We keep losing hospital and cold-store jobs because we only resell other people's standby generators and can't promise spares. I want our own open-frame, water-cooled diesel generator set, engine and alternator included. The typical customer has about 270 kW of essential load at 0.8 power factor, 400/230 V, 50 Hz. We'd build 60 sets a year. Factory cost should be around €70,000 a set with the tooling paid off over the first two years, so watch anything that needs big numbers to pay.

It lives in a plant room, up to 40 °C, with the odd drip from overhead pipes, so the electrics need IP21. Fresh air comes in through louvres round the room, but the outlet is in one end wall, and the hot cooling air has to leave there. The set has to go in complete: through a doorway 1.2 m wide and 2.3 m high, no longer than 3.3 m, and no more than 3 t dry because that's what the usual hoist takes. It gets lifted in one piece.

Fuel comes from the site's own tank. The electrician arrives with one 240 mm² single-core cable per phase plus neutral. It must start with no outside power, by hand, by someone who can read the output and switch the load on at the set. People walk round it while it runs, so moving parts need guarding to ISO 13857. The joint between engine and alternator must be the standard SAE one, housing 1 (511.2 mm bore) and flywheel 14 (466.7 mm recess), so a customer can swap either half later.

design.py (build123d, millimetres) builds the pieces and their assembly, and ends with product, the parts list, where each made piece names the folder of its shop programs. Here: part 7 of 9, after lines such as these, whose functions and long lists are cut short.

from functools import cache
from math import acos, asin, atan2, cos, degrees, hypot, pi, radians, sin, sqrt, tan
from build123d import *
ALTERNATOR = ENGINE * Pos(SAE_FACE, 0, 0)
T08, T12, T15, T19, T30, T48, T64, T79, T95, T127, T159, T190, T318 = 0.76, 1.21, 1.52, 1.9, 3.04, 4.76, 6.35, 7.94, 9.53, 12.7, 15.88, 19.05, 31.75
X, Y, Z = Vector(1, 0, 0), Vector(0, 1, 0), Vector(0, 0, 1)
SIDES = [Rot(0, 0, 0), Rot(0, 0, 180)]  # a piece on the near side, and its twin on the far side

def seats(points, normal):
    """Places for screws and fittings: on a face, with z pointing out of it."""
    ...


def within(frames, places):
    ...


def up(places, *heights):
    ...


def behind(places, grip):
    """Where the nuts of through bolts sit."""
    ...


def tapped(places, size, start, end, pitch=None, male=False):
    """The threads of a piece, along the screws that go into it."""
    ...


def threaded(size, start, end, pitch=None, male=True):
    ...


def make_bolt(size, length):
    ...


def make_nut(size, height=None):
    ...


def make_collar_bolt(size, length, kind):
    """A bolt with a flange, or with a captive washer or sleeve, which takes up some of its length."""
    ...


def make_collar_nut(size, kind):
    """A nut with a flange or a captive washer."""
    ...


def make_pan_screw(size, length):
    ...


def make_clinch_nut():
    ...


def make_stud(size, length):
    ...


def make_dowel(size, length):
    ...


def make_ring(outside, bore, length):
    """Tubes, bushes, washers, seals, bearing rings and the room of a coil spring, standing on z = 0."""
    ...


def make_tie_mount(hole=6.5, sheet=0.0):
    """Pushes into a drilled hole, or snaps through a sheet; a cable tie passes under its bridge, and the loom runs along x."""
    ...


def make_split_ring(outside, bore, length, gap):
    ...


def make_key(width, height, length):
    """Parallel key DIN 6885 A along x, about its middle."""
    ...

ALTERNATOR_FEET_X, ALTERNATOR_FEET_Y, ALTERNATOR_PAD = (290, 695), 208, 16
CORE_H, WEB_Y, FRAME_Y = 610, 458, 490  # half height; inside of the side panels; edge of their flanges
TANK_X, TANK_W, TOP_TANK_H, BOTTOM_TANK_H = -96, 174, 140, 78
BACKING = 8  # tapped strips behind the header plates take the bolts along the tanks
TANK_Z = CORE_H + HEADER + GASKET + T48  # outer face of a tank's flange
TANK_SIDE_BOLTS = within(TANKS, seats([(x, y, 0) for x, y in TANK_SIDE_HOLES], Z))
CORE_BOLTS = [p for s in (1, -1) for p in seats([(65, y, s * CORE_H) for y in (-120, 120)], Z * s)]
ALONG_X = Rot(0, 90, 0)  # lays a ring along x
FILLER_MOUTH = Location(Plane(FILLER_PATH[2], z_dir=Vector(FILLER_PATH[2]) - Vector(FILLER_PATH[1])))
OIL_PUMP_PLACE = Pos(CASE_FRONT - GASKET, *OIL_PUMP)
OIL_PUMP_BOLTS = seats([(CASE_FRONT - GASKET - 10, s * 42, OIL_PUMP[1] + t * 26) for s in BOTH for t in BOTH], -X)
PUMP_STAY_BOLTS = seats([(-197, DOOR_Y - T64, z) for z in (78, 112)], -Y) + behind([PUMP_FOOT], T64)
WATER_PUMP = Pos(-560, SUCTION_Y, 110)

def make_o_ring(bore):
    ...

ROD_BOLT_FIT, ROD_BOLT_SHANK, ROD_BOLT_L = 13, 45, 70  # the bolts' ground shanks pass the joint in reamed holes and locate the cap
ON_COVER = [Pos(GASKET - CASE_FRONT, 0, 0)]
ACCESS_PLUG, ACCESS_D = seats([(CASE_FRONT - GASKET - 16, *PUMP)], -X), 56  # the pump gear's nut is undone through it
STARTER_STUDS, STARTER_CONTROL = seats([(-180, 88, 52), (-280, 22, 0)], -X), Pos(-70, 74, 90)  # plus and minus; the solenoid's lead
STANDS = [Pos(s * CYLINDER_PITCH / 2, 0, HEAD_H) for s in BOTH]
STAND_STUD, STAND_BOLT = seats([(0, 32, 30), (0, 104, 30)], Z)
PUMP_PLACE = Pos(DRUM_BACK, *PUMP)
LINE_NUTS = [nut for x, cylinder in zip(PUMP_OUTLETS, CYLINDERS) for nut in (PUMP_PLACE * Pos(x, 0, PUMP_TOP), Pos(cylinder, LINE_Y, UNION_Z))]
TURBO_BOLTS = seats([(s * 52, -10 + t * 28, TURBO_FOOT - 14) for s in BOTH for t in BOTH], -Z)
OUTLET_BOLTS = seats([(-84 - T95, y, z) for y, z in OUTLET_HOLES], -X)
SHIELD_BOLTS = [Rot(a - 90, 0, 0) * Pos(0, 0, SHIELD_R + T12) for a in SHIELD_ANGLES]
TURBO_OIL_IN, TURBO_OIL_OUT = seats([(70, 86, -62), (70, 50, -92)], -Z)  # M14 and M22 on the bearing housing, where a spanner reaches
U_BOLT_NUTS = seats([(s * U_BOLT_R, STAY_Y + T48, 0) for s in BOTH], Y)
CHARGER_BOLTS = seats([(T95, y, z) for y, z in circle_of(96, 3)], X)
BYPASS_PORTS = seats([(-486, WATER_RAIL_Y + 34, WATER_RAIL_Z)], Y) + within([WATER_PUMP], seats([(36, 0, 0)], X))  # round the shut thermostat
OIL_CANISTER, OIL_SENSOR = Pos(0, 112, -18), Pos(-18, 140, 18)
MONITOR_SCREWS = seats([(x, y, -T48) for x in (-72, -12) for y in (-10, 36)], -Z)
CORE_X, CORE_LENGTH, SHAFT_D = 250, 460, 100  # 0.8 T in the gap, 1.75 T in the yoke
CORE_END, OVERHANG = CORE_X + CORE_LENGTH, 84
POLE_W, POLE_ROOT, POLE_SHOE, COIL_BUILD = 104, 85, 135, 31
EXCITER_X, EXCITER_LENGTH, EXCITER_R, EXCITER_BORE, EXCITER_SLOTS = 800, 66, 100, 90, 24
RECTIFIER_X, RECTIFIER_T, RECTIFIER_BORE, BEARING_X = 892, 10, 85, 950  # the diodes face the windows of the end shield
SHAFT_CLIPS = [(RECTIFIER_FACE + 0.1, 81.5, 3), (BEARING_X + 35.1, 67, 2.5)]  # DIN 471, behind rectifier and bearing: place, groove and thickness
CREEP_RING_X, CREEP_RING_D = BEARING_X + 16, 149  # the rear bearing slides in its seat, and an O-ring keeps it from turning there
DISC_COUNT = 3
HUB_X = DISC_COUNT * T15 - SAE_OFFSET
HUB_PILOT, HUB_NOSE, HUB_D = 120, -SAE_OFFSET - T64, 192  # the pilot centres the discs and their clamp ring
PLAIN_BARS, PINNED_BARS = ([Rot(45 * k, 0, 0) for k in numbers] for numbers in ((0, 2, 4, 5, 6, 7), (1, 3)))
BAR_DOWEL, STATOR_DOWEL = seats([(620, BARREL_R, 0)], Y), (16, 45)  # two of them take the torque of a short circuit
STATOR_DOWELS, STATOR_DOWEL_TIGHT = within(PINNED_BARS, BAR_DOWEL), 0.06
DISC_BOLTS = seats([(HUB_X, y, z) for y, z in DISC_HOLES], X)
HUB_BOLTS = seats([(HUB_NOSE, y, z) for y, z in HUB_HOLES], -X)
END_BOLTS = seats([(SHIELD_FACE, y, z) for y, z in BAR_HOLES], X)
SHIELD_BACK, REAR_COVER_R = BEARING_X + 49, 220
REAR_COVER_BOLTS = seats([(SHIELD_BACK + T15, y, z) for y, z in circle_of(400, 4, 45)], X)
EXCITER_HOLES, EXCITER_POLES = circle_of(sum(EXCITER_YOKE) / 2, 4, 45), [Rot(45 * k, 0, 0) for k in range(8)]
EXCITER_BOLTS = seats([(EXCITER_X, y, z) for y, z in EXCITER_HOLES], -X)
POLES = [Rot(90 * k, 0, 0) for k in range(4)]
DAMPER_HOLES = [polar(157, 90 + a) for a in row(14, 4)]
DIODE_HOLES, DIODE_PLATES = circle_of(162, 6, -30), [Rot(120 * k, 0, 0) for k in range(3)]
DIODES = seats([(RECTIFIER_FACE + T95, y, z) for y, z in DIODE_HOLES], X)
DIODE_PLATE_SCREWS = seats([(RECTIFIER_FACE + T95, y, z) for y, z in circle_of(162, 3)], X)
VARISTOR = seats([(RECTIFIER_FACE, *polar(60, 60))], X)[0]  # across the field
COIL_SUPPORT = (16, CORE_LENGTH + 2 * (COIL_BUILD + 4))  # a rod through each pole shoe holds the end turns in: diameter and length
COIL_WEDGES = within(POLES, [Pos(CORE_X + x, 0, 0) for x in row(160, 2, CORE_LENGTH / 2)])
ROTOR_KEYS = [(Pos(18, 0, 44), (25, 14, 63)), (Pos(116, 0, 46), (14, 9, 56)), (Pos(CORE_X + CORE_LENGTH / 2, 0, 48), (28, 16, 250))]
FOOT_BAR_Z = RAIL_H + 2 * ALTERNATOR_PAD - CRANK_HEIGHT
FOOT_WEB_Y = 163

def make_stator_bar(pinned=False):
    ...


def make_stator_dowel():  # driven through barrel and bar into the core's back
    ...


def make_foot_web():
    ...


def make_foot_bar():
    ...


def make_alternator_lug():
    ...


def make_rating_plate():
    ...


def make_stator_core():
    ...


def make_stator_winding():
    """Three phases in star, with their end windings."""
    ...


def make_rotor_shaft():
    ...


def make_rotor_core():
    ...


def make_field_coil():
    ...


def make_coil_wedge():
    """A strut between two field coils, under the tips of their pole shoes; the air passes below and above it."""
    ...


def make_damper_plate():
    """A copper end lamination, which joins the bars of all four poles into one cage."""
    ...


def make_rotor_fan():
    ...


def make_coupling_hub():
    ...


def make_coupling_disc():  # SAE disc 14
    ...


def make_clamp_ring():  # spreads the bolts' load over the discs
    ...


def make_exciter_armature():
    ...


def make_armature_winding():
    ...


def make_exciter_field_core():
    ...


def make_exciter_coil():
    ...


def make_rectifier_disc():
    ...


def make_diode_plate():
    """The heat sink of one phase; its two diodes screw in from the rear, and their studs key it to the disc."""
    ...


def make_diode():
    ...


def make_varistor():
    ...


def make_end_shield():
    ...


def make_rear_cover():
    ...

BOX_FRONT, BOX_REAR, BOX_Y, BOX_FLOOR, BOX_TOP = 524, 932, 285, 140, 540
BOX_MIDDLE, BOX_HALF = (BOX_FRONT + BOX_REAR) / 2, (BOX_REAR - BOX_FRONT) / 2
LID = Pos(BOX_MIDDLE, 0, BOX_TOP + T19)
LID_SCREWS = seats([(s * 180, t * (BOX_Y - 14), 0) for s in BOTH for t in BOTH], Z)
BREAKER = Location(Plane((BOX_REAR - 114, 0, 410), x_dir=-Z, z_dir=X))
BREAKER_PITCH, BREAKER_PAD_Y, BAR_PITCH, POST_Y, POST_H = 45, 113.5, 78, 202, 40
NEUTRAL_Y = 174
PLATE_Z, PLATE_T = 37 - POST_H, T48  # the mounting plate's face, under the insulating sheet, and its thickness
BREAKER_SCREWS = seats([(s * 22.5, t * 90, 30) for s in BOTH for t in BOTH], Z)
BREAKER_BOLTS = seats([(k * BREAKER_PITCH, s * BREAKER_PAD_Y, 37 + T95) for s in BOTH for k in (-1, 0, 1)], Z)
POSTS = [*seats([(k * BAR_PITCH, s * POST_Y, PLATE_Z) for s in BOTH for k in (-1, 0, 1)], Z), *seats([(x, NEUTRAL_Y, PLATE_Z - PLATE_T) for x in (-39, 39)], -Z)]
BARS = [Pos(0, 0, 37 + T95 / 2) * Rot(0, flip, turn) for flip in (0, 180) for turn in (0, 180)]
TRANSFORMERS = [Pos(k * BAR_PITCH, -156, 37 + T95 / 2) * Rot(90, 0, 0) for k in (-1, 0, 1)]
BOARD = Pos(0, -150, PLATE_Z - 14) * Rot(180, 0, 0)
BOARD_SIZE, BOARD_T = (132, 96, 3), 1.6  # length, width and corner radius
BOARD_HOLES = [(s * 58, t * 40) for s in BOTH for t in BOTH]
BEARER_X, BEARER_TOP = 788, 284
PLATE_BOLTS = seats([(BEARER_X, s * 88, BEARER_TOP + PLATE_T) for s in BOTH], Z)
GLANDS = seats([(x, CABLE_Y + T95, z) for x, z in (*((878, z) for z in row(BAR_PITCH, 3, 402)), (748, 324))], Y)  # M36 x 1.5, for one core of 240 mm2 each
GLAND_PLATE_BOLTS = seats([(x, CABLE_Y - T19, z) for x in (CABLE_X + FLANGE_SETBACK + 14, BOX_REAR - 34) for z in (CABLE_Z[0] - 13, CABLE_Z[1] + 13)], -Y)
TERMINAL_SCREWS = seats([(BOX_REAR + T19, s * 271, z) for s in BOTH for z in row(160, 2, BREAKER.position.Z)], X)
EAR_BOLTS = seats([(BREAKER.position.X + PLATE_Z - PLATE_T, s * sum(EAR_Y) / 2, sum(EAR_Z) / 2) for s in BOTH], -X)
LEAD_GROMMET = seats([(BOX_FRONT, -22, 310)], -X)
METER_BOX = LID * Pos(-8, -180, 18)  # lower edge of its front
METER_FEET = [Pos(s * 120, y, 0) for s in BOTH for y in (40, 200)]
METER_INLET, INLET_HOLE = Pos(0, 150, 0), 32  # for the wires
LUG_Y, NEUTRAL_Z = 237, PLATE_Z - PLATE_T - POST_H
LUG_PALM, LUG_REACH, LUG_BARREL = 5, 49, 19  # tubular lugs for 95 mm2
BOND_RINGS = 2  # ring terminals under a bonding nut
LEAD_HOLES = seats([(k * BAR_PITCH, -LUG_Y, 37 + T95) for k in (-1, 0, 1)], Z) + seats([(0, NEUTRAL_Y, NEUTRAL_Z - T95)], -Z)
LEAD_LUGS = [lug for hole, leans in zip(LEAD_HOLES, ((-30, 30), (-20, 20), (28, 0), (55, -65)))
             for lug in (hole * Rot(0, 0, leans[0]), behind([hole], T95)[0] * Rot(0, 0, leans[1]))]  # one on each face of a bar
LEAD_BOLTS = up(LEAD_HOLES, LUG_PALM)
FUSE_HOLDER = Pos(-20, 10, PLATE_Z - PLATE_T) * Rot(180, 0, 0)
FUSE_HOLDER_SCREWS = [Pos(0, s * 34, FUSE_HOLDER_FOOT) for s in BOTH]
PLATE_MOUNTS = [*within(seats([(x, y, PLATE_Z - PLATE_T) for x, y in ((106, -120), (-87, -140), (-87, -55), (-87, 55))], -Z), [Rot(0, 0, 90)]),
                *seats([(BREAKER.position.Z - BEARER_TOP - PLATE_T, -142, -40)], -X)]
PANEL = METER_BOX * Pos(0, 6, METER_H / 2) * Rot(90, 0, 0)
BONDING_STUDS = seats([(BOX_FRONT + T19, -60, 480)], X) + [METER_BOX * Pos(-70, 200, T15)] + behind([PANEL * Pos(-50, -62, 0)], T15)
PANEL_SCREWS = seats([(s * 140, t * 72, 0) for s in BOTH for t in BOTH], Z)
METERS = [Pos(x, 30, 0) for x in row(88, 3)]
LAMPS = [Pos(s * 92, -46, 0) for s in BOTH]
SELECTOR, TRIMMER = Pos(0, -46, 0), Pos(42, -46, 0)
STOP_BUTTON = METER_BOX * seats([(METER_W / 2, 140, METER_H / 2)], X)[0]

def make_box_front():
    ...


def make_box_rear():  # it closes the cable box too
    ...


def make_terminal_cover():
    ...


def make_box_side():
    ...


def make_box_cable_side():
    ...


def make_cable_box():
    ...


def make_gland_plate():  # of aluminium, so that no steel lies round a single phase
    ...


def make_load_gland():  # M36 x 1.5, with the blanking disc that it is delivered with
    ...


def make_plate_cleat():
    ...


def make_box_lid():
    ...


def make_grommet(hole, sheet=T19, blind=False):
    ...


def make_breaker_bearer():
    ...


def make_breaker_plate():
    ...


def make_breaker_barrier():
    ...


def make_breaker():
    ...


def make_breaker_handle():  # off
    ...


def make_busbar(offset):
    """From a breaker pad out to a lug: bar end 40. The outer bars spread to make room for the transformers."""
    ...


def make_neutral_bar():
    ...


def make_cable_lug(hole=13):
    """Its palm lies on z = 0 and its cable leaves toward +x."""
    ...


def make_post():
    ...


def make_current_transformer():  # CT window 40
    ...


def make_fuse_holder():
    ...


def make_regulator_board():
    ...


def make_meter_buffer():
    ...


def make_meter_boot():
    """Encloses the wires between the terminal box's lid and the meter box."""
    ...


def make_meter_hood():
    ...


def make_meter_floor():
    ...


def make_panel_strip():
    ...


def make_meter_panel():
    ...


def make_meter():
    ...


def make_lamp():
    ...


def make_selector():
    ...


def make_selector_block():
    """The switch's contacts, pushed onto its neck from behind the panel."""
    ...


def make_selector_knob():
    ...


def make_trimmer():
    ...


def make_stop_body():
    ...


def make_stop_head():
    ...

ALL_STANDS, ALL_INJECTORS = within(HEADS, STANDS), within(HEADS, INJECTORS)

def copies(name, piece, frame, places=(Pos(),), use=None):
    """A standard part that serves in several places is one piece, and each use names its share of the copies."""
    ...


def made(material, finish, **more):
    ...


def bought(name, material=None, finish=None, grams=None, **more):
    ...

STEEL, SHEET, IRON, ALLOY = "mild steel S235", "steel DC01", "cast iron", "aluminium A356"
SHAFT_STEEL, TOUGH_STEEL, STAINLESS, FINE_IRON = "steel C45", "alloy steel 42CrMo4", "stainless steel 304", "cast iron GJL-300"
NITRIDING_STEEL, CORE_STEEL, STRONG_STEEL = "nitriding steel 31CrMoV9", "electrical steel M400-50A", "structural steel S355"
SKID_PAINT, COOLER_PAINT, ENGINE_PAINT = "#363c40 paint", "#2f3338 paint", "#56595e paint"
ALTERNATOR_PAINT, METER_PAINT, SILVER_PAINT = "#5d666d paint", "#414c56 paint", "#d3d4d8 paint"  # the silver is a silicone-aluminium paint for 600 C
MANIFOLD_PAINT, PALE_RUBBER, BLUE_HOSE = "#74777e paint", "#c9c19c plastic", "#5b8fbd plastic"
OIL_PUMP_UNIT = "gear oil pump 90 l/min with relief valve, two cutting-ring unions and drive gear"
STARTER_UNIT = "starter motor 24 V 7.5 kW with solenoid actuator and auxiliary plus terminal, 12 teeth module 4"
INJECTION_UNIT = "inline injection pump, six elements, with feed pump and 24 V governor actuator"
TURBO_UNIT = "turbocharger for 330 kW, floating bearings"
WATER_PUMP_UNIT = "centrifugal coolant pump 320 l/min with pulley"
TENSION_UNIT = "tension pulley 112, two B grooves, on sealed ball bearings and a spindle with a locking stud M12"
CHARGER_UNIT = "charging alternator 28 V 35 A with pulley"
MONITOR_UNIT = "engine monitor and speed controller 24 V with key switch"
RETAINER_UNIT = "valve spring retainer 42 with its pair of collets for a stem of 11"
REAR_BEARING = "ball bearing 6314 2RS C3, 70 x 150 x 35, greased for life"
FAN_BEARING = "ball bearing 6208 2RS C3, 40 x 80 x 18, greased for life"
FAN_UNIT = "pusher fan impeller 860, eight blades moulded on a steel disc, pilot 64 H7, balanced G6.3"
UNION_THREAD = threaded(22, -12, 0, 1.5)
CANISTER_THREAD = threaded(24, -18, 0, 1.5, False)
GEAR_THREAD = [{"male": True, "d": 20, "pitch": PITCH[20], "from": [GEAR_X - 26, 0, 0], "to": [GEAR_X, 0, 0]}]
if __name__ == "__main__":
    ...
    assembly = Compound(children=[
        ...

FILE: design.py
        *copies("Stator bar", make_stator_bar(), ALTERNATOR, PLAIN_BARS),  # Stator bar
        *copies("Pinned stator bar", make_stator_bar(True), ALTERNATOR, PINNED_BARS),  # Pinned stator bar
        *copies("Foot web", make_foot_web(), ALTERNATOR * Pos(sum(ALTERNATOR_FEET_X) / 2, 0, FOOT_BAR_Z + T318), within(SIDES, [Pos(0, -FOOT_WEB_Y, 0)])),  # Foot web
        *copies("Foot bar", make_foot_bar(), ALTERNATOR, [Pos(x, 0, FOOT_BAR_Z) for x in ALTERNATOR_FEET_X]),  # Foot bar
        *copies("Alternator lug", make_alternator_lug(), ALTERNATOR * Pos(BOX_FRONT - 32, 0, 0), SIDES),  # Alternator lug
        *copies("Rating plate", make_rating_plate(), ALTERNATOR),  # Rating plate
        *copies("Stator core", make_stator_core(), ALTERNATOR * Pos(CORE_X, 0, 0)),  # Stator core
        *copies("Stator dowel", make_stator_dowel(), ALTERNATOR, up(STATOR_DOWELS, -STATOR_DOWEL[1])),  # Stator dowel
        *copies("Stator winding", make_stator_winding(), ALTERNATOR * Pos(CORE_X, 0, 0)),  # Stator winding
        *copies("Rotor shaft", make_rotor_shaft(), ALTERNATOR),  # Rotor shaft
        *copies("Rotor core", make_rotor_core(), ALTERNATOR * Pos(CORE_X, 0, 0)),  # Rotor core
        *copies("Rotor core key", make_key(*ROTOR_KEYS[2][1]), ALTERNATOR * ROTOR_KEYS[2][0]),  # Rotor core key
        *copies("Field coil", make_field_coil(), ALTERNATOR * Pos(CORE_X, 0, 0), POLES),  # Field coil
        *copies("Coil wedge", make_coil_wedge(), ALTERNATOR, COIL_WEDGES),  # Coil wedge
        *copies("Coil support", make_dowel(*COIL_SUPPORT), ALTERNATOR, within(POLES, seats([(CORE_X - COIL_BUILD - 4, 0, POLE_SHOE + COIL_SUPPORT[0] / 2)], X))),  # Coil support
        *copies("Damper bar", make_stud(8, CORE_LENGTH + 10), ALTERNATOR, within(POLES, seats([(CORE_X - 5, y, z) for y, z in DAMPER_HOLES], -X))),  # Damper bar
        *copies("Damper plate", make_damper_plate(), ALTERNATOR, [Pos(CORE_X - T30, 0, 0), Pos(CORE_END, 0, 0)]),  # Damper plate
        *copies("Rotor fan", make_rotor_fan(), ALTERNATOR),  # Rotor fan
        *copies("Rotor fan key", make_key(*ROTOR_KEYS[1][1]), ALTERNATOR * ROTOR_KEYS[1][0]),  # Rotor fan key
        *copies("Coupling hub", make_coupling_hub(), ALTERNATOR),  # Coupling hub
        *copies("Hub key", make_key(*ROTOR_KEYS[0][1]), ALTERNATOR * ROTOR_KEYS[0][0]),  # Hub key
        *copies("Coupling disc", make_coupling_disc(), ALTERNATOR, [Pos(HUB_X - (k + 1) * T15, 0, 0) for k in range(DISC_COUNT)]),  # Coupling disc
        *copies("Clamp ring", make_clamp_ring(), ALTERNATOR * Pos(HUB_NOSE, 0, 0)),  # Clamp ring
        *copies("Bolt M16x40", make_bolt(16, 40), ALTERNATOR, HUB_BOLTS, use="Hub bolt"),  # Bolt M16x40

        *copies("Disc bolt", make_collar_bolt(12, 25, "flange"), ALTERNATOR, DISC_BOLTS),  # Disc bolt
        *copies("Rectifier disc", make_rectifier_disc(), ALTERNATOR),  # Rectifier disc
        *copies("Rectifier circlip", make_split_ring(92.5, *SHAFT_CLIPS[0][1:], 8), ALTERNATOR * Pos(SHAFT_CLIPS[0][0], 0, 0) * ALONG_X),  # Rectifier circlip
        *copies("Diode plate", make_diode_plate(), ALTERNATOR, DIODE_PLATES),  # Diode plate
        *copies("Diode", make_diode(), ALTERNATOR, DIODES),  # Diode
        *copies("Bolt M6x20", make_bolt(6, 20), ALTERNATOR, DIODE_PLATE_SCREWS, use="Diode plate screw"),  # Bolt M6x20
        *copies("Varistor", make_varistor(), ALTERNATOR * VARISTOR),  # Varistor
        *copies("Exciter armature", make_exciter_armature(), ALTERNATOR * Pos(EXCITER_X, 0, 0)),  # Exciter armature
        *copies("Armature winding", make_armature_winding(), ALTERNATOR * Pos(EXCITER_X, 0, 0)),  # Armature winding
        *copies("Exciter field core", make_exciter_field_core(), ALTERNATOR * Pos(EXCITER_X, 0, 0)),  # Exciter field core
        *copies("Exciter coil", make_exciter_coil(), ALTERNATOR * Pos(EXCITER_X, 0, 0), EXCITER_POLES),  # Exciter coil
        *copies("Exciter bolt", make_bolt(8, 80), ALTERNATOR, EXCITER_BOLTS),  # Exciter bolt
        *copies("Rear bearing inner ring", make_ring(95.6, 70, 35), ALTERNATOR * Pos(BEARING_X, 0, 0) * ALONG_X),  # Rear bearing inner ring
        *copies("Rear bearing outer ring", make_ring(150, 95.7, 35), ALTERNATOR * Pos(BEARING_X, 0, 0) * ALONG_X),  # Rear bearing outer ring
        *copies("Bearing circlip", make_split_ring(80, *SHAFT_CLIPS[1][1:], 8), ALTERNATOR * Pos(SHAFT_CLIPS[1][0], 0, 0) * ALONG_X),  # Bearing circlip
        *copies("Bearing spring", make_ring(149.7, 130, 4), ALTERNATOR * Pos(BEARING_X + 35, 0, 0) * ALONG_X),  # Bearing spring
        *copies("Bearing O-ring", make_o_ring(CREEP_RING_D), ALTERNATOR * Pos(CREEP_RING_X, 0, 0) * ALONG_X),  # Bearing O-ring
        *copies("End shield", make_end_shield(), ALTERNATOR),  # End shield
        *copies("Rear cover", make_rear_cover(), ALTERNATOR * Pos(SHIELD_BACK, 0, 0)),  # Rear cover
        *copies("Bolt M6x12", make_bolt(6, 12), ALTERNATOR, REAR_COVER_BOLTS, use="Rear cover bolt"),  # Bolt M6x12
        *copies("Bolt M8x30", make_bolt(8, 30), ALTERNATOR, END_BOLTS, use="End shield bolt"),  # Bolt M8x30
        *copies("Box front", make_box_front(), ALTERNATOR * Pos(BOX_FRONT, 0, 0)),  # Box front
        *copies("Box rear", make_box_rear(), ALTERNATOR * Pos(BOX_REAR, 0, 0)),  # Box rear
        *copies("Box side", make_box_side(), ALTERNATOR * Pos(BOX_MIDDLE, 0, 0)),  # Box side
        *copies("Box cable side", make_box_cable_side(), ALTERNATOR * Pos(BOX_MIDDLE, 0, 0)),  # Box cable side
        *copies("Box lid", make_box_lid(), ALTERNATOR * LID),  # Box lid
        *copies("Clinch nut", make_clinch_nut(), ALTERNATOR * LID, behind(LID_SCREWS, 2 * T19), use="Lid clinch nut"),  # Clinch nut
        *copies("Bolt M6x12", make_bolt(6, 12), ALTERNATOR * LID, LID_SCREWS, use="Lid screw"),  # Bolt M6x12
        *copies("Cable box", make_cable_box(), ALTERNATOR),  # Cable box
        *copies("Gland plate", make_gland_plate(), ALTERNATOR),  # Gland plate
        *copies("Bolt M6x12", make_bolt(6, 12), ALTERNATOR, GLAND_PLATE_BOLTS, use="Gland plate bolt"),  # Bolt M6x12
        *copies("Load gland", make_load_gland(), ALTERNATOR, GLANDS),  # Load gland
        *copies("Terminal cover", make_terminal_cover(), ALTERNATOR * Pos(BOX_REAR, 0, 0)),  # Terminal cover
        *copies("Tapping screw", make_pan_screw(4.8, 13), ALTERNATOR, TERMINAL_SCREWS, use="Terminal cover screw"),  # Tapping screw
        *copies("Plate cleat", make_plate_cleat(), ALTERNATOR * Pos(BREAKER.position.X + PLATE_Z + T79 / 2, 0, 0), SIDES[::-1]),  # Plate cleat
        *copies("Bolt M8x16", make_bolt(8, 16), ALTERNATOR, EAR_BOLTS, use="Ear bolt"),  # Bolt M8x16
        *copies("Lead grommet", make_grommet(20, blind=True), ALTERNATOR, LEAD_GROMMET),  # Lead grommet
        *copies("Breaker bearer", make_breaker_bearer(), ALTERNATOR * Pos(BEARER_X, 0, 0)),  # Breaker bearer
        *copies("Breaker plate", make_breaker_plate(), ALTERNATOR * BREAKER),  # Breaker plate
        *copies("Bolt M10x20", make_bolt(10, 20), ALTERNATOR, PLATE_BOLTS, use="Breaker plate bolt"),  # Bolt M10x20
        *copies("Breaker barrier", make_breaker_barrier(), ALTERNATOR * BREAKER),  # Breaker barrier
        *copies("Breaker", make_breaker(), ALTERNATOR * BREAKER),  # Breaker
        *copies("Breaker handle", make_breaker_handle(), ALTERNATOR * BREAKER),  # Breaker handle
        *copies("Breaker screw", make_pan_screw(5, 40), ALTERNATOR * BREAKER, BREAKER_SCREWS),  # Breaker screw
        *copies("Outer busbar", make_busbar(1), ALTERNATOR * BREAKER, BARS),  # Outer busbar
        *copies("Middle busbar", make_busbar(0), ALTERNATOR * BREAKER, BARS[:2]),  # Middle busbar
        *copies("Neutral bar", make_neutral_bar(), ALTERNATOR * BREAKER * Pos(0, NEUTRAL_Y, NEUTRAL_Z)),  # Neutral bar
        *copies("Breaker terminal bolt", make_collar_bolt(10, 25, "conical"), ALTERNATOR * BREAKER, BREAKER_BOLTS),  # Breaker terminal bolt
        *copies("Busbar insulator", make_post(), ALTERNATOR * BREAKER, POSTS),  # Busbar insulator
        *copies("Bolt M8x16", make_bolt(8, 16), ALTERNATOR * BREAKER, behind(POSTS, PLATE_T), use="Insulator bolt"),  # Bolt M8x16
        *copies("Bolt M8x20", make_bolt(8, 20), ALTERNATOR * BREAKER, up(POSTS, POST_H + T95), use="Busbar bolt"),  # Bolt M8x20
        *copies("Lead bolt", make_collar_bolt(12, 40, "conical"), ALTERNATOR * BREAKER, LEAD_BOLTS),  # Lead bolt
        *copies("Terminal nut M12", make_collar_nut(12, "conical"), ALTERNATOR * BREAKER, behind(LEAD_HOLES, T95 + LUG_PALM), use="Lead nut"),  # Terminal nut M12
        *copies("Cable lug", make_cable_lug(), ALTERNATOR * BREAKER, LEAD_LUGS, use="Lead lug"),  # Cable lug
        *copies("Fuse holder", make_fuse_holder(), ALTERNATOR * BREAKER * FUSE_HOLDER),  # Fuse holder
        *copies("Screw M4x10", make_pan_screw(4, 10), ALTERNATOR * BREAKER * FUSE_HOLDER, FUSE_HOLDER_SCREWS, use="Fuse holder screw"),  # Screw M4x10
        *copies("Plate tie mount", make_tie_mount(6.5, PLATE_T), ALTERNATOR * BREAKER, PLATE_MOUNTS),  # Plate tie mount
        *copies("Bonding stud", make_stud(6, 16), ALTERNATOR, up(BONDING_STUDS, 16)),  # Bonding stud
        *copies("Nut M6", make_nut(6), ALTERNATOR, up(BONDING_STUDS, BOND_RINGS), use="Bonding nut"),  # Nut M6
        *copies("Current transformer", make_current_transformer(), ALTERNATOR * BREAKER, TRANSFORMERS),  # Current transformer
        *copies("Regulator board", make_regulator_board(), ALTERNATOR * BREAKER * BOARD),  # Regulator board
        *copies("Board standoff", make_ring(7.1, 4, 14), ALTERNATOR * BREAKER * BOARD, [Pos(x, y, -14) for x, y in BOARD_HOLES]),  # Board standoff
        *copies("Screw M4x10", make_pan_screw(4, 10), ALTERNATOR * BREAKER * BOARD, [Pos(x, y, BOARD_T) for x, y in BOARD_HOLES], use="Board screw"),  # Screw M4x10
        *copies("Meter buffer", make_meter_buffer(), ALTERNATOR * METER_BOX, METER_FEET),  # Meter buffer
        *copies("Nut M6", make_nut(6), ALTERNATOR * METER_BOX, behind(METER_FEET, 18 + T19) + up(METER_FEET, T15), use="Buffer nut"),  # Nut M6
        *copies("Meter hood", make_meter_hood(), ALTERNATOR * METER_BOX),  # Meter hood
        *copies("Meter floor", make_meter_floor(), ALTERNATOR * METER_BOX),  # Meter floor
        *copies("Meter grommet", make_meter_boot(), ALTERNATOR * METER_BOX * METER_INLET),  # Meter grommet
        *copies("Panel strip", make_panel_strip(), ALTERNATOR * PANEL, SIDES),  # Panel strip
        *copies("Meter panel", make_meter_panel(), ALTERNATOR * PANEL),  # Meter panel
        *copies("Screw M5x12", make_pan_screw(5, 12), ALTERNATOR * PANEL, PANEL_SCREWS, use="Panel screw"),  # Screw M5x12
        *copies("Ammeter", make_meter(), ALTERNATOR * PANEL * METERS[0]),  # Ammeter
        *copies("Frequency meter", make_meter(), ALTERNATOR * PANEL * METERS[1]),  # Frequency meter
        *copies("Voltmeter", make_meter(), ALTERNATOR * PANEL * METERS[2]),  # Voltmeter
        *copies("Red lamp", make_lamp(), ALTERNATOR * PANEL * LAMPS[0]),  # Red lamp
        *copies("Green lamp", make_lamp(), ALTERNATOR * PANEL * LAMPS[1]),  # Green lamp
        *copies("Phase selector", make_selector(), ALTERNATOR * PANEL * SELECTOR),  # Phase selector
        *copies("Selector knob", make_selector_knob(), ALTERNATOR * PANEL * SELECTOR),  # Selector knob
        *copies("Selector block", make_selector_block(), ALTERNATOR * PANEL * SELECTOR),  # Selector block
        *copies("Voltage trimmer", make_trimmer(), ALTERNATOR * PANEL * TRIMMER),  # Voltage trimmer
        *copies("Trimmer nut", make_ring(17, 12, 3), ALTERNATOR * PANEL, behind([TRIMMER], T15)),  # Trimmer nut
        *copies("Stop button", make_stop_body(), ALTERNATOR * STOP_BUTTON),  # Stop button
        *copies("Stop button head", make_stop_head(), ALTERNATOR * STOP_BUTTON),  # Stop button head
        *copies("Panel nut", make_ring(29, 22, 6), ALTERNATOR, behind([*within([PANEL], [*LAMPS, SELECTOR]), STOP_BUTTON], T15)),  # Panel nut
    ])

    pieces = {
        # skid
        "Skid rail": made(STEEL, SKID_PAINT),
        "Cross member": made(STEEL, SKID_PAINT),
        "End member": made(STEEL, SKID_PAINT),
        "Skid lifting lug": made(STRONG_STEEL, SKID_PAINT),
        "Pedestal": made(STEEL, SKID_PAINT),
        "Pedestal cap": made(STEEL, SKID_PAINT),
        "Pedestal cleat": made(STEEL, SKID_PAINT),
        "Stool leg": made(STEEL, SKID_PAINT),
        "Radiator stool": made(STEEL, SKID_PAINT),
        "Radiator stud": bought("weld stud M16 x 60", "steel", "steel", 90, threads=threaded(16, -55, 0)),
        "Radiator pad": made("rubber PU", PALE_RUBBER),
        "Nut M16": bought("hexagon nut M16 with captive plain washer, with thread lock", "steel", "zinc steel", 48, threads=threaded(16, 0, 17.8, male=False)),
        "Earth stud": bought("weld stud M12 x 35", "steel", "copper", 30, threads=threaded(12, -35, 0)),
        "Cable lug": bought("tubular crimp lug 95 mm2 M12", "copper ETP", "tin", 70),
        "Engine pad": made("rubber PU", PALE_RUBBER),
        "Engine foot": made("ductile iron", ENGINE_PAINT),
        "Foot bolt": bought("ISO4017 M12x30 with thread lock", finish=ENGINE_PAINT),
        "Hold-down bolt": bought("hexagon bolt M16 x 70 with captive plain washer", "steel", "zinc steel", 145, threads=threaded(16, -67, 0)),
        "Alternator pad": made("rubber PU", PALE_RUBBER),
        "Alternator bolt": bought("ISO4017 M16x90"),
        "Battery tray": made(STEEL, SKID_PAINT),
        "Battery": bought("starter battery 12 V 100 Ah, 353 x 175 x 190", "lead and PP", "black plastic", 23500),
        "Minus clamp": bought("post clamp for 70 mm2 with pinch bolt, minus", "brass", "tin", 130),
        "Plus clamp": bought("post clamp for 70 mm2 with pinch bolt, plus", "brass", "tin", 130),
        "Battery pad": made("rubber EPDM", "black rubber"),
        "Battery strap": made(STEEL, SKID_PAINT),
        "Bolt M8x20": bought("ISO4017 M8x20 with thread lock"),
        "Nut M8": bought("ISO4032 M8 with thread lock"),
        # cooling pack
        "Radiator core": bought("radiator core 1220 x 900 x 144 with header plates and tapped backing strips, 170 kW", "brass and copper", COOLER_PAINT, 68000,
                                threads=tapped(within([Pos(-TANK_X, 0, 0)], TANK_SIDE_BOLTS), 6, TANK_Z - CORE_H, TANK_Z - CORE_H + BACKING)),
        "Tank gasket": made("rubber EPDM", "black rubber"),
        "Tank flange": made(STEEL, COOLER_PAINT),
        "Top tank": made(SHEET, COOLER_PAINT),
        "Bottom tank": made(STEEL, COOLER_PAINT),
        "Top tank end": made(SHEET, COOLER_PAINT),
        "Bottom tank end": made(SHEET, COOLER_PAINT),
        "Tank neck": made(STEEL, COOLER_PAINT),
        "Drain socket": bought("weld socket M12 x 1.5", "mild steel S235", COOLER_PAINT, 30, threads=threaded(12, 0, 14, 1.5, False)),
        "Drain cock": bought("drain cock M12 x 1.5", "brass", "brass", 65, threads=threaded(12, -12, 0, 1.5)),
        "Filler neck": bought("radiator filler neck M56 x 2", "brass", "brass", 110, threads=threaded(56, 20, 32, 2)),
        "Pressure cap": bought("radiator pressure cap 0.5 bar, M56 x 2", "steel", "zinc steel", 120, threads=threaded(56, 22, 32, 2, False)),
        "Hose mount": bought("snap-in cable tie mount for a hole of 7, heat-stabilised", "PA6", "black plastic", 1),
        "Radiator side": made(SHEET, COOLER_PAINT),
        "Cooler side": made(SHEET, COOLER_PAINT),
        "Radiator bolt M8x25": bought("ISO4017 M8x25", finish=COOLER_PAINT),
        "Radiator nut M8": bought("ISO4032 M8 with thread lock", finish=COOLER_PAINT),
        "Core guard": made(SHEET, COOLER_PAINT),
        "Radiator foot": made(STEEL, COOLER_PAINT),
        "Foot stud": bought("weld stud M8 x 16", "steel", COOLER_PAINT, 6, threads=threaded(8, -16, 0)),
        "Near lifting lug": made(STEEL, COOLER_PAINT),
        "Far lifting lug": made(STEEL, COOLER_PAINT),
        "Charge cooler core": bought("charge air cooler core 1216 x 760 x 80, bar and plate, 50 kW", "aluminium 3003-H14", "aluminium", 30000, threads=tapped(CORE_BOLTS, 8, T19, 22)),
        "Cooler outlet tank": made(ALLOY, "aluminium"),
        "Cooler inlet tank": made(ALLOY, "aluminium"),
        "Cooler cleat": made(STEEL, COOLER_PAINT),
        "Bolt M8x16": bought("ISO4017 M8x16 with thread lock"),
        "Fan shroud": made(SHEET, COOLER_PAINT),
        "Fan ring": made(SHEET, COOLER_PAINT),
        "Fan guard": made(SHEET, COOLER_PAINT),
        "Fan screen": made(SHEET, COOLER_PAINT),
        "Clinch nut": bought("CLINCH M6"),
        "Belt guard": made(STEEL, COOLER_PAINT),
        "Far belt guard": made(STEEL, COOLER_PAINT),
        "Top belt guard": made(STEEL, COOLER_PAINT),
        "Bolt M6x12": bought("ISO4017 M6x12 with thread lock", finish=ENGINE_PAINT),
        # block and running gear
        "Cylinder block": made(IRON, ENGINE_PAINT),
        "Gallery plug": bought("ISO4026 M20x12"),
        "Tappet gallery plug": bought("ISO4026 M12x12"),
        "Core plug": bought("core plug DIN 443 B 36", "steel", "zinc steel", 22),
        "Cylinder liner": made(FINE_IRON, "cast iron"),
        "Liner seal": bought("ORING 148x3", "rubber FKM", "black rubber"),
        "Crankshaft": made("ductile iron GJS-600", "steel"),
        "Main cap": made(SHAFT_STEEL, "steel"),
        "Main bolt": bought("ISO4017 M16x120 class 10.9"),
        "Upper main shell": bought("grooved main bearing shell 105 x 111 x 30, steel-backed", "steel and bronze", "bronze", 112),
        "Lower main shell": bought("plain main bearing shell 105 x 111 x 30, steel-backed", "steel and bronze", "bronze", 120),
        "Upper thrust shell": bought("grooved flanged main bearing shell 105 x 111 x 39.8, steel-backed", "steel and bronze", "bronze", 275),
        "Lower thrust shell": bought("plain flanged main bearing shell 105 x 111 x 39.8, steel-backed", "steel and bronze", "bronze", 283),
        "Connecting rod": made(TOUGH_STEEL, "steel"),
        "Rod cap": made(TOUGH_STEEL, "steel"),
        "Rod bolt": bought("fitted big-end bolt M12 x 70, class 12.9, shank ground to 13 h6", "steel", "blackened steel", 86, threads=threaded(12, -ROD_BOLT_L, -ROD_BOLT_SHANK)),
        "Rod shell": bought("big-end bearing shell 88 x 92 x 48, steel-backed", "steel and bronze", "bronze", 102),
        "Small-end bush": bought("wrapped bronze bush 48 x 54 x 46", "bronze", "bronze", 190),
        "Piston": made(ALLOY, "aluminium"),
        "Ring carrier": made(FINE_IRON, "steel"),
        "Piston cooling jet": bought("piston cooling nozzle 2 mm with captive banjo M10 and check valve, 2 bar", "steel", "steel", 55, threads=threaded(10, 0, 13)),
        "Piston pin": made(NITRIDING_STEEL, "steel"),
        "Pin circlip": bought("internal circlip DIN 472 48 x 1.75", "spring steel", "blackened steel", 7, flexible=True),
        "Piston ring": bought("piston ring 135 x 3", "spring steel", "blackened steel", 50, flexible=True),
        "Oil-control ring": bought("slotted oil-control piston ring 135 x 4 with coil expander", "spring steel", "blackened steel", 55, flexible=True),
        "Crank gear": made(TOUGH_STEEL, "steel"),
        "Idler gear": made(TOUGH_STEEL, "steel"),
        "Idler bush": bought("wrapped bronze bush 50 x 56 x 30", "bronze", "bronze", 130),
        "Idler stub": made(TOUGH_STEEL, "steel"),
        "Idler thrust washer": bought("bronze thrust washer 50 x 68 x 9.8", "bronze", "bronze", 140),
        "Idler bolt": bought("ISO4017 M16x70 class 10.9 with thread lock"),
        "Camshaft": made(SHAFT_STEEL, "steel", threads=GEAR_THREAD),
        "Cam bush": bought("wrapped bronze bush 64 x 70 x 26", "bronze", "bronze", 140),
        "Cam plug": bought("sealing disc DIN 470, 70", "steel", "zinc steel", 90),
        "Cam thrust plate": made(TOUGH_STEEL, "steel"),
        "Half-speed gear": made(TOUGH_STEEL, "steel"),
        "Gear key": bought("parallel key DIN 6885 A 10 x 8 x 25", "steel C45", "steel", 14),
        "Gear nut": bought("hexagon flange nut M20, class 10, with thread lock", "steel", "steel", 95, threads=threaded(20, 3, 21, male=False)),
        "Gear case gasket": made("rubber NBR", "black rubber"),
        "Timing cover": made(ALLOY, ENGINE_PAINT, threads=tapped(within(ON_COVER, ACCESS_PLUG), ACCESS_D, 0, 10, 2)),
        "Timing cover bolt": bought("ISO4017 M6x25 with thread lock", finish=ENGINE_PAINT),
        "Timing cover dowel": bought("ISO2338 6x20"),
        "Access plug": bought("screw plug DIN 908 M56 x 2 with thread sealant", "steel", ENGINE_PAINT, 410, threads=threaded(ACCESS_D, -20, 0, 2)),
        "Front oil seal": bought("rotary shaft seal 90 x 110 x 12", "rubber FKM", "black rubber", 60),
        "Rear oil seal": bought("rotary shaft seal 150 x 180 x 13", "rubber FKM", "black rubber", 150),
        "Oil pump": bought(OIL_PUMP_UNIT, "cast iron", "cast iron", 3400, threads=tapped(within([OIL_PUMP_PLACE.inverse()], OIL_PUMP_BOLTS), 8, 10, 30)),
        "Oil pump gear": bought(OIL_PUMP_UNIT, "steel", "steel", 1850),
        "Engine bolt M8x25": bought("ISO4017 M8x25 with thread lock", finish=ENGINE_PAINT),
        "Oil pickup": made(STEEL, "steel"),
        "Oil strainer": bought("suction strainer 110 for 28 tube", "steel", "steel", 260),
        "Pickup stay": made(STEEL, "steel"),
        "Oil delivery pipe": made(STEEL, "steel"),
        "Oil pipe union": bought("stud coupling ISO 8434-1 18L, M22 x 1.5", "steel", "zinc steel", 130, threads=UNION_THREAD),
        "Sump gasket": made("rubber NBR", "black rubber"),
        "Sump": made(ALLOY, ENGINE_PAINT),
        "Sump bridge": made(STEEL, "steel"),
        "Drain plug": bought("hexagon screw plug M20 x 1.5", "steel", ENGINE_PAINT, 70, threads=threaded(20, -14, 0, 1.5)),
        "Oil temperature sensor": bought("oil temperature sender, 24 V, M12 x 1.5", "brass", "brass", 50, threads=threaded(12, -14, 0, 1.5)),
        "Dipstick": bought("dipstick with guide tube 12 and swivel stud M12 x 1.5", "steel", ENGINE_PAINT, 220, threads=threaded(12, -14, 0, 1.5)),
        "Inspection gasket": made("rubber NBR", "black rubber"),
        "Filler cover": made(ALLOY, ENGINE_PAINT, threads=tapped([FILLER_MOUTH], 52, 0, 18, 3)),
        "Inspection cover": made(ALLOY, ENGINE_PAINT),
        "Oil filler cap": bought("oil filler and breather cap M52 x 3", "steel", "#b9a374 paint", 160, threads=threaded(52, -12, 0, 3)),
        "Flywheel housing": made(IRON, ENGINE_PAINT),
        "Dowel 12x28": bought("ISO2338 12x28"),
        "Eye bolt": bought("eye bolt DIN580 M16, 700 kg, steel C15E, zinc-plated", "forged steel C15E", ENGINE_PAINT, 273, threads=threaded(16, -27, 0)),
        "Timing window plate": made(STEEL, ENGINE_PAINT),
        "Speed pickup": bought("magnetic speed pickup M16 x 1.5 with lock nut", "stainless steel", "stainless steel", 90, threads=threaded(16, -28, 0, 1.5)),
        "Flywheel": made(FINE_IRON, "cast iron"),
        "Ring gear": made(SHAFT_STEEL, "steel"),
        "Flywheel bolt": bought("ISO4017 M16x50 class 10.9 with thread lock"),
        "Starter": bought(STARTER_UNIT, "steel and copper", "black paint", 13500, threads=tapped(STARTER_STUDS, 10, -20, 0, male=True)),
        "Starter pinion": bought(STARTER_UNIT, "steel", "steel", 600),
        "Starter lug": bought("tubular crimp lug 70 mm2 M10", "copper ETP", "tin", 65),
        "Nut M10": bought("ISO4032 M10 with thread lock"),
        # heads and valve gear
        "Head gasket": bought("two-cylinder head gasket, bore 135, steel-cored, with fire rings and FKM grommets", "steel and graphite", "blackened steel", 380),
        "Cylinder head": made(IRON, ENGINE_PAINT, threads=tapped(within(STANDS, [STAND_STUD]), 10, 30, 48)),
        "Head bolt": bought("ISO4017 M16x160 class 12.9", finish=ENGINE_PAINT),
        "Valve guide": bought("valve guide 11 x 18 x 58", "cast iron", "cast iron", 66),
        "Inlet seat ring": bought("seat ring 60 x 50 x 8, 45 degrees, hardened", "sintered steel", "steel", 35),
        "Exhaust seat ring": bought("seat ring 54 x 44 x 8, 45 degrees, hardened", "sintered steel", "steel", 30),
        "Inlet valve": bought("inlet poppet 56 x 11 x 196", "valve steel", "steel", 260),
        "Exhaust valve": bought("exhaust poppet 50 x 11 x 196", "valve steel", "steel", 235),
        "Valve spring": made("spring steel", "blackened steel"),
        "Rocking valve spring": made("spring steel", "blackened steel"),
        "Seating valve spring": made("spring steel", "blackened steel"),
        "Open valve spring": made("spring steel", "blackened steel"),
        "Spring retainer": bought(RETAINER_UNIT, "steel", "steel", 75),
        "Valve collet": bought(RETAINER_UNIT, "steel", "steel", 4),
        "Tappet": made(NITRIDING_STEEL, "steel"),
        "Pushrod": made(SHAFT_STEEL, "steel"),
        "Rocker": made(SHAFT_STEEL, "steel"),
        "Adjuster": bought("ball-end adjusting screw M10 x 40, drilled for oil, with its lock nut", "steel", "blackened steel", 27, threads=threaded(10, 3, 35)),
        "Rocker stand": made("aluminium 6061-T6", "aluminium"),
        "Rocker shaft": made(TOUGH_STEEL, "steel"),
        "Rocker circlip": bought("external circlip DIN 471 24 x 1.2", "spring steel", "blackened steel", 2, flexible=True),
        "Stand bolt": bought("ISO4017 M10x45 with thread lock"),
        "Cover stud": bought("collar stud M10 x 165 with a hexagon of 16", "steel", "zinc steel", 105, threads=threaded(10, -45, -20) + threaded(10, 95, 120)),
        "Rocker cover gasket": made("rubber FKM", "black rubber"),
        "Rocker cover": made(ALLOY, ENGINE_PAINT),
        "Cover nut": bought("DIN1587 M10 with thread lock", finish=ENGINE_PAINT),
        "Engine lifting plate": made(STRONG_STEEL, ENGINE_PAINT),
        "Engine bolt M10x25": bought("ISO4017 M10x25 with thread lock", finish=ENGINE_PAINT),
        # fuel
        "Injection pump": bought(INJECTION_UNIT, "aluminium and steel", ENGINE_PAINT, 19000,
                                 threads=[*tapped(within([PUMP_PLACE.inverse()], PUMP_STAY_BOLTS[2:]), 8, T64, 29), *tapped(within([PUMP_PLACE.inverse()], LINE_NUTS[::2]), 12, 6, 20, 1.5, True)]),
        "Injection pump shaft": bought(INJECTION_UNIT, "steel", "steel", 900, threads=GEAR_THREAD),
        "Engine bolt M10x35": bought("ISO4017 M10x35 class 10.9 with thread lock", finish=ENGINE_PAINT),
        "Pump stay": made(STEEL, ENGINE_PAINT),
        "Oil nipple": bought("hose nipple 5, M10", "steel", ENGINE_PAINT, 15, threads=threaded(10, -9, 0)),
        "Injector": bought("flanged diesel injector 21, multi-hole nozzle 7, spray cone 150 degrees set 22 off its axis, 240 bar, with union and copper sealing washer", "steel", ENGINE_PAINT, 850,
                           threads=tapped([ALL_INJECTORS[0].inverse() * LINE_NUTS[1]], 12, 6, 20, 1.5, True)),
        "Injector bolt": bought("ISO4017 M8x35 with thread lock", finish=ENGINE_PAINT),
        "Leak-off cap": bought("blanking cap for a nipple of 5", "rubber NBR", "black rubber", 1),
        "First injection pipe": made(STRONG_STEEL, ENGINE_PAINT, set=True),
        "Second injection pipe": made(STRONG_STEEL, ENGINE_PAINT, set=True),
        "Third injection pipe": made(STRONG_STEEL, ENGINE_PAINT, set=True),
        "Fourth injection pipe": made(STRONG_STEEL, ENGINE_PAINT, set=True),
        "Fifth injection pipe": made(STRONG_STEEL, ENGINE_PAINT, set=True),
        "Sixth injection pipe": made(STRONG_STEEL, ENGINE_PAINT, set=True),
        "Injection pipe nut": bought("union nut M12 x 1.5 for an injection pipe of 6, ISO 2974", "steel", ENGINE_PAINT, 20, threads=threaded(12, -17, -3, 1.5, False)),
        "Pipe clip": bought("rubber pipe clip, four lines of 6", "rubber NBR", ENGINE_PAINT, 12),
        "Feed pipe": made(STEEL, ENGINE_PAINT),
        "Supply pipe": made(STEEL, ENGINE_PAINT),
        "Fuel filter head": bought("fuel filter head with bracket and unions", "aluminium", ENGINE_PAINT, 1300, threads=threaded(24, -14, 0, 1.5)),
        "Fuel filter": bought("spin-on fuel filter and water separator 108 x 240", "steel and paper", "white paint", 1300, threads=[*CANISTER_THREAD, *threaded(60, -250, -240, 2)]),
        "Water bowl": bought("screw-on water bowl with drain", "PA6", "#b8c03c plastic", 110, threads=threaded(60, -12, 0, 2, False)),
        # air and exhaust
        "Inlet manifold": made(ALLOY, MANIFOLD_PAINT),
        "Inlet gasket": made("rubber FKM", "black rubber"),
        "Exhaust manifold": made("ductile iron", SILVER_PAINT),
        "Exhaust gasket": made(STAINLESS, "stainless steel"),
        "Bolt M10x30": bought("ISO4017 M10x30 stainless A4-80"),
        "Turbocharger": bought(TURBO_UNIT, "cast iron and aluminium", SILVER_PAINT, 19000,
                               threads=[*tapped(TURBO_BOLTS, 10, 14, 30), *tapped(OUTLET_BOLTS, 8, T95, 23.5), *tapped(SHIELD_BOLTS, 6, 1.6, 14),
                                        *tapped([TURBO_OIL_IN], 14, 0, 15, 1.5), *tapped([TURBO_OIL_OUT], 22, 0, 15, 1.5)]),
        "Turbocharger rotor": bought(TURBO_UNIT, "steel", "steel", 1100),
        "Turbocharger bolt": bought("hexagon bolt M10 x 60 in heat-resisting 1.4980 (A-286), to 650 C, with its stretch sleeve 20 x 30", "stainless steel", "stainless steel", 100,
                                    threads=threaded(10, -30, 0)),
        "Turbine gasket": bought("beaded turbine inlet gasket, two layers of alloy 718", "nickel alloy", "stainless steel", 45),
        "Outlet gasket": made(STAINLESS, "stainless steel"),
        "Heat shield": made(STAINLESS, "stainless steel"),
        "Heat shield bolt": bought("ISO4017 M6x12 stainless A4-80"),
        "Exhaust flange": made(STEEL, SILVER_PAINT),
        "Exhaust flange bolt": bought("ISO4017 M8x20 stainless A4-80"),
        "Exhaust elbow": bought("mandrel bend 96 x 2, 90 degrees, R 100", STEEL, SILVER_PAINT, 1420),
        "Silencer shell": made(SHEET, SILVER_PAINT),
        "Silencer end": made(STEEL, SILVER_PAINT),
        "Silencer baffle": made(SHEET, "steel"),
        "Silencer outlet": made(STEEL, SILVER_PAINT),
        "Charge elbow": bought("wrinkle-bent elbow 76 x 1.5, 90 degrees, R 85", "stainless steel 304", "stainless steel", 780),
        "Beaded elbow": bought("wrinkle-bent elbow 76 x 1.5, 90 degrees, R 85, with a hose bead at one end", "stainless steel 304", "stainless steel", 785),
        "Charge stub": made(STAINLESS, "stainless steel"),
        "Charge riser": made(STAINLESS, "stainless steel"),
        "Hot charge stub": made(STAINLESS, "stainless steel"),
        "Hot charge riser": made(STAINLESS, "stainless steel"),
        "Hot charge pipe": made(STAINLESS, "stainless steel"),
        "Riser stay": made(STEEL, SKID_PAINT),
        "Stay cleat": made(STEEL, SKID_PAINT),
        "Riser U-bolt": bought("U-bolt M8 for a pipe of 76", "steel", "zinc steel", 100, threads=tapped(U_BOLT_NUTS, 8, -11, 10, male=True)),
        "Riser saddle": bought("pipe saddle for a U-bolt M8 and a pipe of 76", ALLOY, "aluminium", 80),
        "Hump hose": bought("silicone double-hump hose 76 x 110", "silicone", BLUE_HOSE, 150),
        "Charge hose": bought("silicone hose 76 x 76", "silicone", BLUE_HOSE, 95),
        "Charge clamp": bought("T-bolt hose clamp 84 x 22", "stainless steel", "stainless steel", 80),
        "Intake hose": bought("silicone hose 102 x 84", "silicone", "#a8443a plastic", 135),
        "Intake clamp": bought("hose clamp 110 x 10", "stainless steel", "stainless steel", 45),
        "Intake pipe": made(STEEL, "black paint"),
        "Intake elbow": bought("mandrel bend 102 x 1.5, 90 degrees, R 100", STEEL, "black paint", 700),
        "Cleaner shell": made(SHEET, "black paint"),
        "Cleaner back": made(SHEET, "black paint"),
        "Element spigot": made(SHEET, "black paint"),
        "Cleaner lid": made(SHEET, "black paint"),
        "Cleaner clamp": bought("lid band clamp 315 with loop screw", "steel", "black paint", 520),
        "Air element": bought("paper air filter element 260 x 540", "paper", "#d9b45a paint", 3600),
        "Cleaner stack": made(SHEET, "black paint"),
        "Rain cap neck": made(SHEET, "black paint"),
        "Rain cap": made(SHEET, "black paint"),
        "Rain cap clamp": bought("lap-joint band clamp 108 x 30", "steel", "black paint", 230),
        "Bolt M8x30": bought("ISO4017 M8x30 with thread lock"),
        "Cleaner bracket": made(STEEL, "black paint"),
        "Cleaner saddle": made(STEEL, "black paint"),
        "Bolt M10x20": bought("ISO4017 M10x20 with thread lock"),
        # belts, coolant and oil units
        "Crank pulley": made(IRON, ENGINE_PAINT),
        "Damper": bought("viscous crankshaft damper 260", "steel", ENGINE_PAINT, 9000),
        "Nose washer": made(TOUGH_STEEL, "blackened steel"),
        "Nose bolt": bought("ISO4017 M24x70 class 10.9 with thread lock"),
        "Fan bracket": made(IRON, ENGINE_PAINT),
        "Engine bolt M12x35": bought("ISO4017 M12x35 with thread lock", finish=ENGINE_PAINT),
        "Fan shaft": made(SHAFT_STEEL, "steel"),
        "Fan bearing inner ring": bought(FAN_BEARING, "bearing steel", "steel", 110),
        "Fan bearing outer ring": bought(FAN_BEARING, "bearing steel", "steel", 260),
        "Fan circlip": bought("internal circlip DIN 472 80 x 2.5", "spring steel", "blackened steel", 22, flexible=True),
        "Fan pulley": made("aluminium 6061-T6", ENGINE_PAINT),
        "Key 12x8x50": bought("parallel key DIN 6885 A 12 x 8 x 50", "steel C45", "steel", 36),
        "Fan end washer": made(SHAFT_STEEL, "blackened steel"),
        "Fan": bought(FAN_UNIT, "PA6-GF30", "#b3a04e plastic", 4600),
        "Fan disc": bought(FAN_UNIT, "steel", "zinc steel", 1900),
        "Tension plate": made(STEEL, ENGINE_PAINT),
        "Tension spindle": bought(TENSION_UNIT, "steel", "zinc steel", 550, threads=threaded(12, -12, 0)),
        "Tension pulley": bought(TENSION_UNIT, "cast iron", ENGINE_PAINT, 2300),
        "Fan belt": bought("cogged V-belt BX60, 17 x 11, pitch length 1568", "rubber", "black rubber", 280, flexible=True),
        "Water pump belt": bought("cogged V-belt BX61, 17 x 11, pitch length 1593", "rubber", "black rubber", 285, flexible=True),

        "Water pump": bought(WATER_PUMP_UNIT, "cast iron", ENGINE_PAINT, 4600, threads=tapped([WATER_PUMP.inverse() * BYPASS_PORTS[1]], 22, 0, 14, 1.5)),
        "Water pump pulley": bought(WATER_PUMP_UNIT, "steel", ENGINE_PAINT, 2000),
        "Charger": bought(CHARGER_UNIT, "aluminium, steel and copper", "aluminium", 6500, threads=tapped(CHARGER_BOLTS, 8, T95, 29)),
        "Charger pulley": bought(CHARGER_UNIT, "steel", "zinc steel", 1200),
        "Charger bracket": made(STEEL, ENGINE_PAINT),
        "Water manifold": made(ALLOY, ENGINE_PAINT),
        "Water gasket": made("rubber FKM", "black rubber"),
        "Thermostat": bought("wax thermostat 68 with rubber rim, opens at 76 C", "brass", "brass", 140),
        "Thermostat gasket": made("rubber EPDM", "black rubber"),
        "Thermostat cover": made("aluminium 6061-T6", ENGINE_PAINT),
        "Coolant sensor": bought("coolant temperature sender with switch, 24 V, M12 x 1.5", "brass", "brass", 50, threads=threaded(12, -14, 0, 1.5)),
        "Bypass nipple": bought("hose nipple 16, M22 x 1.5", "brass", "brass", 60, threads=UNION_THREAD),
        "Bypass hose": bought("coolant hose 16 x 3.5, 700 long", "rubber EPDM", "black rubber", 180),
        "Bypass clamp": bought("hose clamp 23 x 10", "stainless steel", "stainless steel", 20),
        "Top water pipe": made(STAINLESS, "stainless steel"),
        "Suction pipe": made(STAINLESS, "stainless steel"),
        "Water hose": bought("coolant hose 45 x 104", "rubber EPDM", "black rubber", 80),
        "Pump hose": bought("moulded coolant hose 45, elbow", "rubber EPDM", "black rubber", 240),
        "Water clamp": bought("hose clamp 53 x 12", "stainless steel", "stainless steel", 30),
        "Oil cooler": bought("shell-and-tube oil cooler 108 x 420, flange mounted, 25 kW", "aluminium and copper", ENGINE_PAINT, 9500),
        "Oil cooler O-ring": bought("ORING 46x3", "rubber EPDM", "black rubber"),
        "Oil filter head": bought("oil filter head with bypass, flange mounted", "aluminium", ENGINE_PAINT, 1700,
                                  threads=tapped([OIL_CANISTER], 24, 0, 14, 1.5, True) + tapped([OIL_SENSOR], 12, 0, 18, 1.5)),
        "Oil filter O-ring": bought("ORING 22x3", "rubber FKM", "black rubber"),
        "Oil filter": bought("spin-on oil filter 118 x 200", "steel and paper", "white paint", 1400, threads=CANISTER_THREAD),
        "Oil pressure sensor": bought("oil pressure sender with switch, 24 V, M12 x 1.5", "brass", "brass", 90, threads=threaded(12, -12, 0, 1.5)),
        "Drain pipe union": bought("stud coupling ISO 8434-1 16S, M22 x 1.5", "steel", "zinc steel", 140, threads=UNION_THREAD),
        "Turbo feed union": bought("stud coupling ISO 8434-1 10L, M14 x 1.5", "steel", "zinc steel", 50, threads=threaded(14, -12, 0, 1.5)),
        "Oil line clamp": bought("twin pipe clamp 16 and 10, steel, with bolt M6", "steel", "zinc steel", 40),
        "Oil cooler pipe": made(STEEL, ENGINE_PAINT),
        "Oil filter pipe": made(STEEL, ENGINE_PAINT),
        "Turbo feed pipe": made(STEEL, ENGINE_PAINT),
        "Turbo drain pipe": made(STEEL, ENGINE_PAINT),
        "Engine monitor": bought(MONITOR_UNIT, "ABS with brass inserts", "#efe9d6 plastic", 800, threads=tapped(MONITOR_SCREWS, 5, T48, 15)),
        "Start key": bought(MONITOR_UNIT, "brass", "nickel", 40),
        "Monitor bracket": made(STEEL, ENGINE_PAINT),
        "Screw M5x12": bought("ISO7045 M5x12 with thread lock"),
        "Cable clip": bought("cushioned P-clip for a cable of 7, M6", "steel and rubber", ENGINE_PAINT, 6),
        "Tie mount": bought("push-in cable tie mount for a hole of 6.5, heat-stabilised", "PA6-GF30", "black plastic", 1),
        "Fuse box": bought("fuse box 32 V with strip fuses of 40 A and 15 A", "PA6-GF30", "black plastic", 90),
        # alternator
        "Adaptor": made(IRON, ALTERNATOR_PAINT),
        "Bolt M10x40": bought("ISO4017 M10x40 with thread lock"),
        "Barrel bolt": bought("ISO4762 M10x35 class 12.9 with thread lock"),
        "Outlet screen": made(SHEET, ALTERNATOR_PAINT, flexible=True),
        "Screen spacer": made(STEEL, "zinc steel"),
        "Bolt M6x20": bought("ISO4017 M6x20 with thread lock", finish=ENGINE_PAINT),
        "Nut M6": bought("ISO4032 M6 with thread lock"),
        "Barrel": made(STEEL, ALTERNATOR_PAINT),
        "Barrel ring": made(STEEL, ALTERNATOR_PAINT),
        "Stator bar": made(STEEL, ALTERNATOR_PAINT),
        "Pinned stator bar": made(STEEL, ALTERNATOR_PAINT),
        "Foot web": made(STEEL, ALTERNATOR_PAINT),
        "Foot bar": made(STEEL, ALTERNATOR_PAINT),
        "Alternator lug": made(STEEL, ALTERNATOR_PAINT),
        "Rating plate": made(STAINLESS, "stainless steel"),
        "Stator core": made(CORE_STEEL, "steel"),
        "Stator dowel": made(TOUGH_STEEL, "steel"),
        "Stator winding": made("copper winding", "copper"),
        "Rotor shaft": made(SHAFT_STEEL, "steel"),
        "Rotor core": made(CORE_STEEL, "steel"),
        "Rotor core key": bought("parallel key DIN 6885 A 28 x 16 x 250", "steel C45", "steel", 860),
        "Field coil": made("copper winding", "copper"),
        "Coil wedge": made("GPO-3 laminate", "red plastic"),
        "Coil support": made(SHAFT_STEEL, "steel"),
        "Damper bar": made("copper ETP", "copper"),
        "Damper plate": made("copper ETP", "copper"),
        "Rotor fan": made(ALLOY, "aluminium"),
        "Rotor fan key": bought("parallel key DIN 6885 A 14 x 9 x 56", "steel C45", "steel", 52),
        "Coupling hub": made(SHAFT_STEEL, "blackened steel"),
        "Hub key": bought("parallel key DIN 6885 A 25 x 14 x 63", "steel C45", "steel", 160),
        "Coupling disc": made("spring steel", "blackened steel"),
        "Clamp ring": made(SHAFT_STEEL, "blackened steel"),
        "Bolt M16x40": bought("ISO4017 M16x40 class 10.9 with thread lock"),
        "Disc bolt": bought("flange bolt DIN 6921 M12 x 25, class 10.9, with thread lock", "steel", "zinc steel", 46, threads=threaded(12, -25, 0)),
        "Rectifier disc": made("G10 laminate", "#a9a05a plastic"),
        "Rectifier circlip": bought("external circlip DIN 471 85 x 3", "spring steel", "blackened steel", 38, flexible=True),
        "Diode plate": made("copper ETP", "tin"),
        "Diode": bought("stud diode 70 A 1200 V, M8, in pairs of both polarities", "copper and silicon", "nickel", 20, threads=threaded(8, -13, 0)),
        "Varistor": bought("potted varistor 275 V, 20 mm disc, with two leads and an insulated stud M6", "epoxy and zinc oxide", "#2c4f9e plastic", 14, threads=threaded(6, -9, 0)),
        "Exciter armature": made(CORE_STEEL, "steel"),
        "Armature winding": made("copper winding", "copper"),
        "Exciter field core": made(CORE_STEEL, "steel"),
        "Exciter coil": made("copper winding", "copper"),
        "Exciter bolt": bought("ISO4017 M8x80 with thread lock"),
        "Rear bearing inner ring": bought(REAR_BEARING, "bearing steel", "steel", 800),
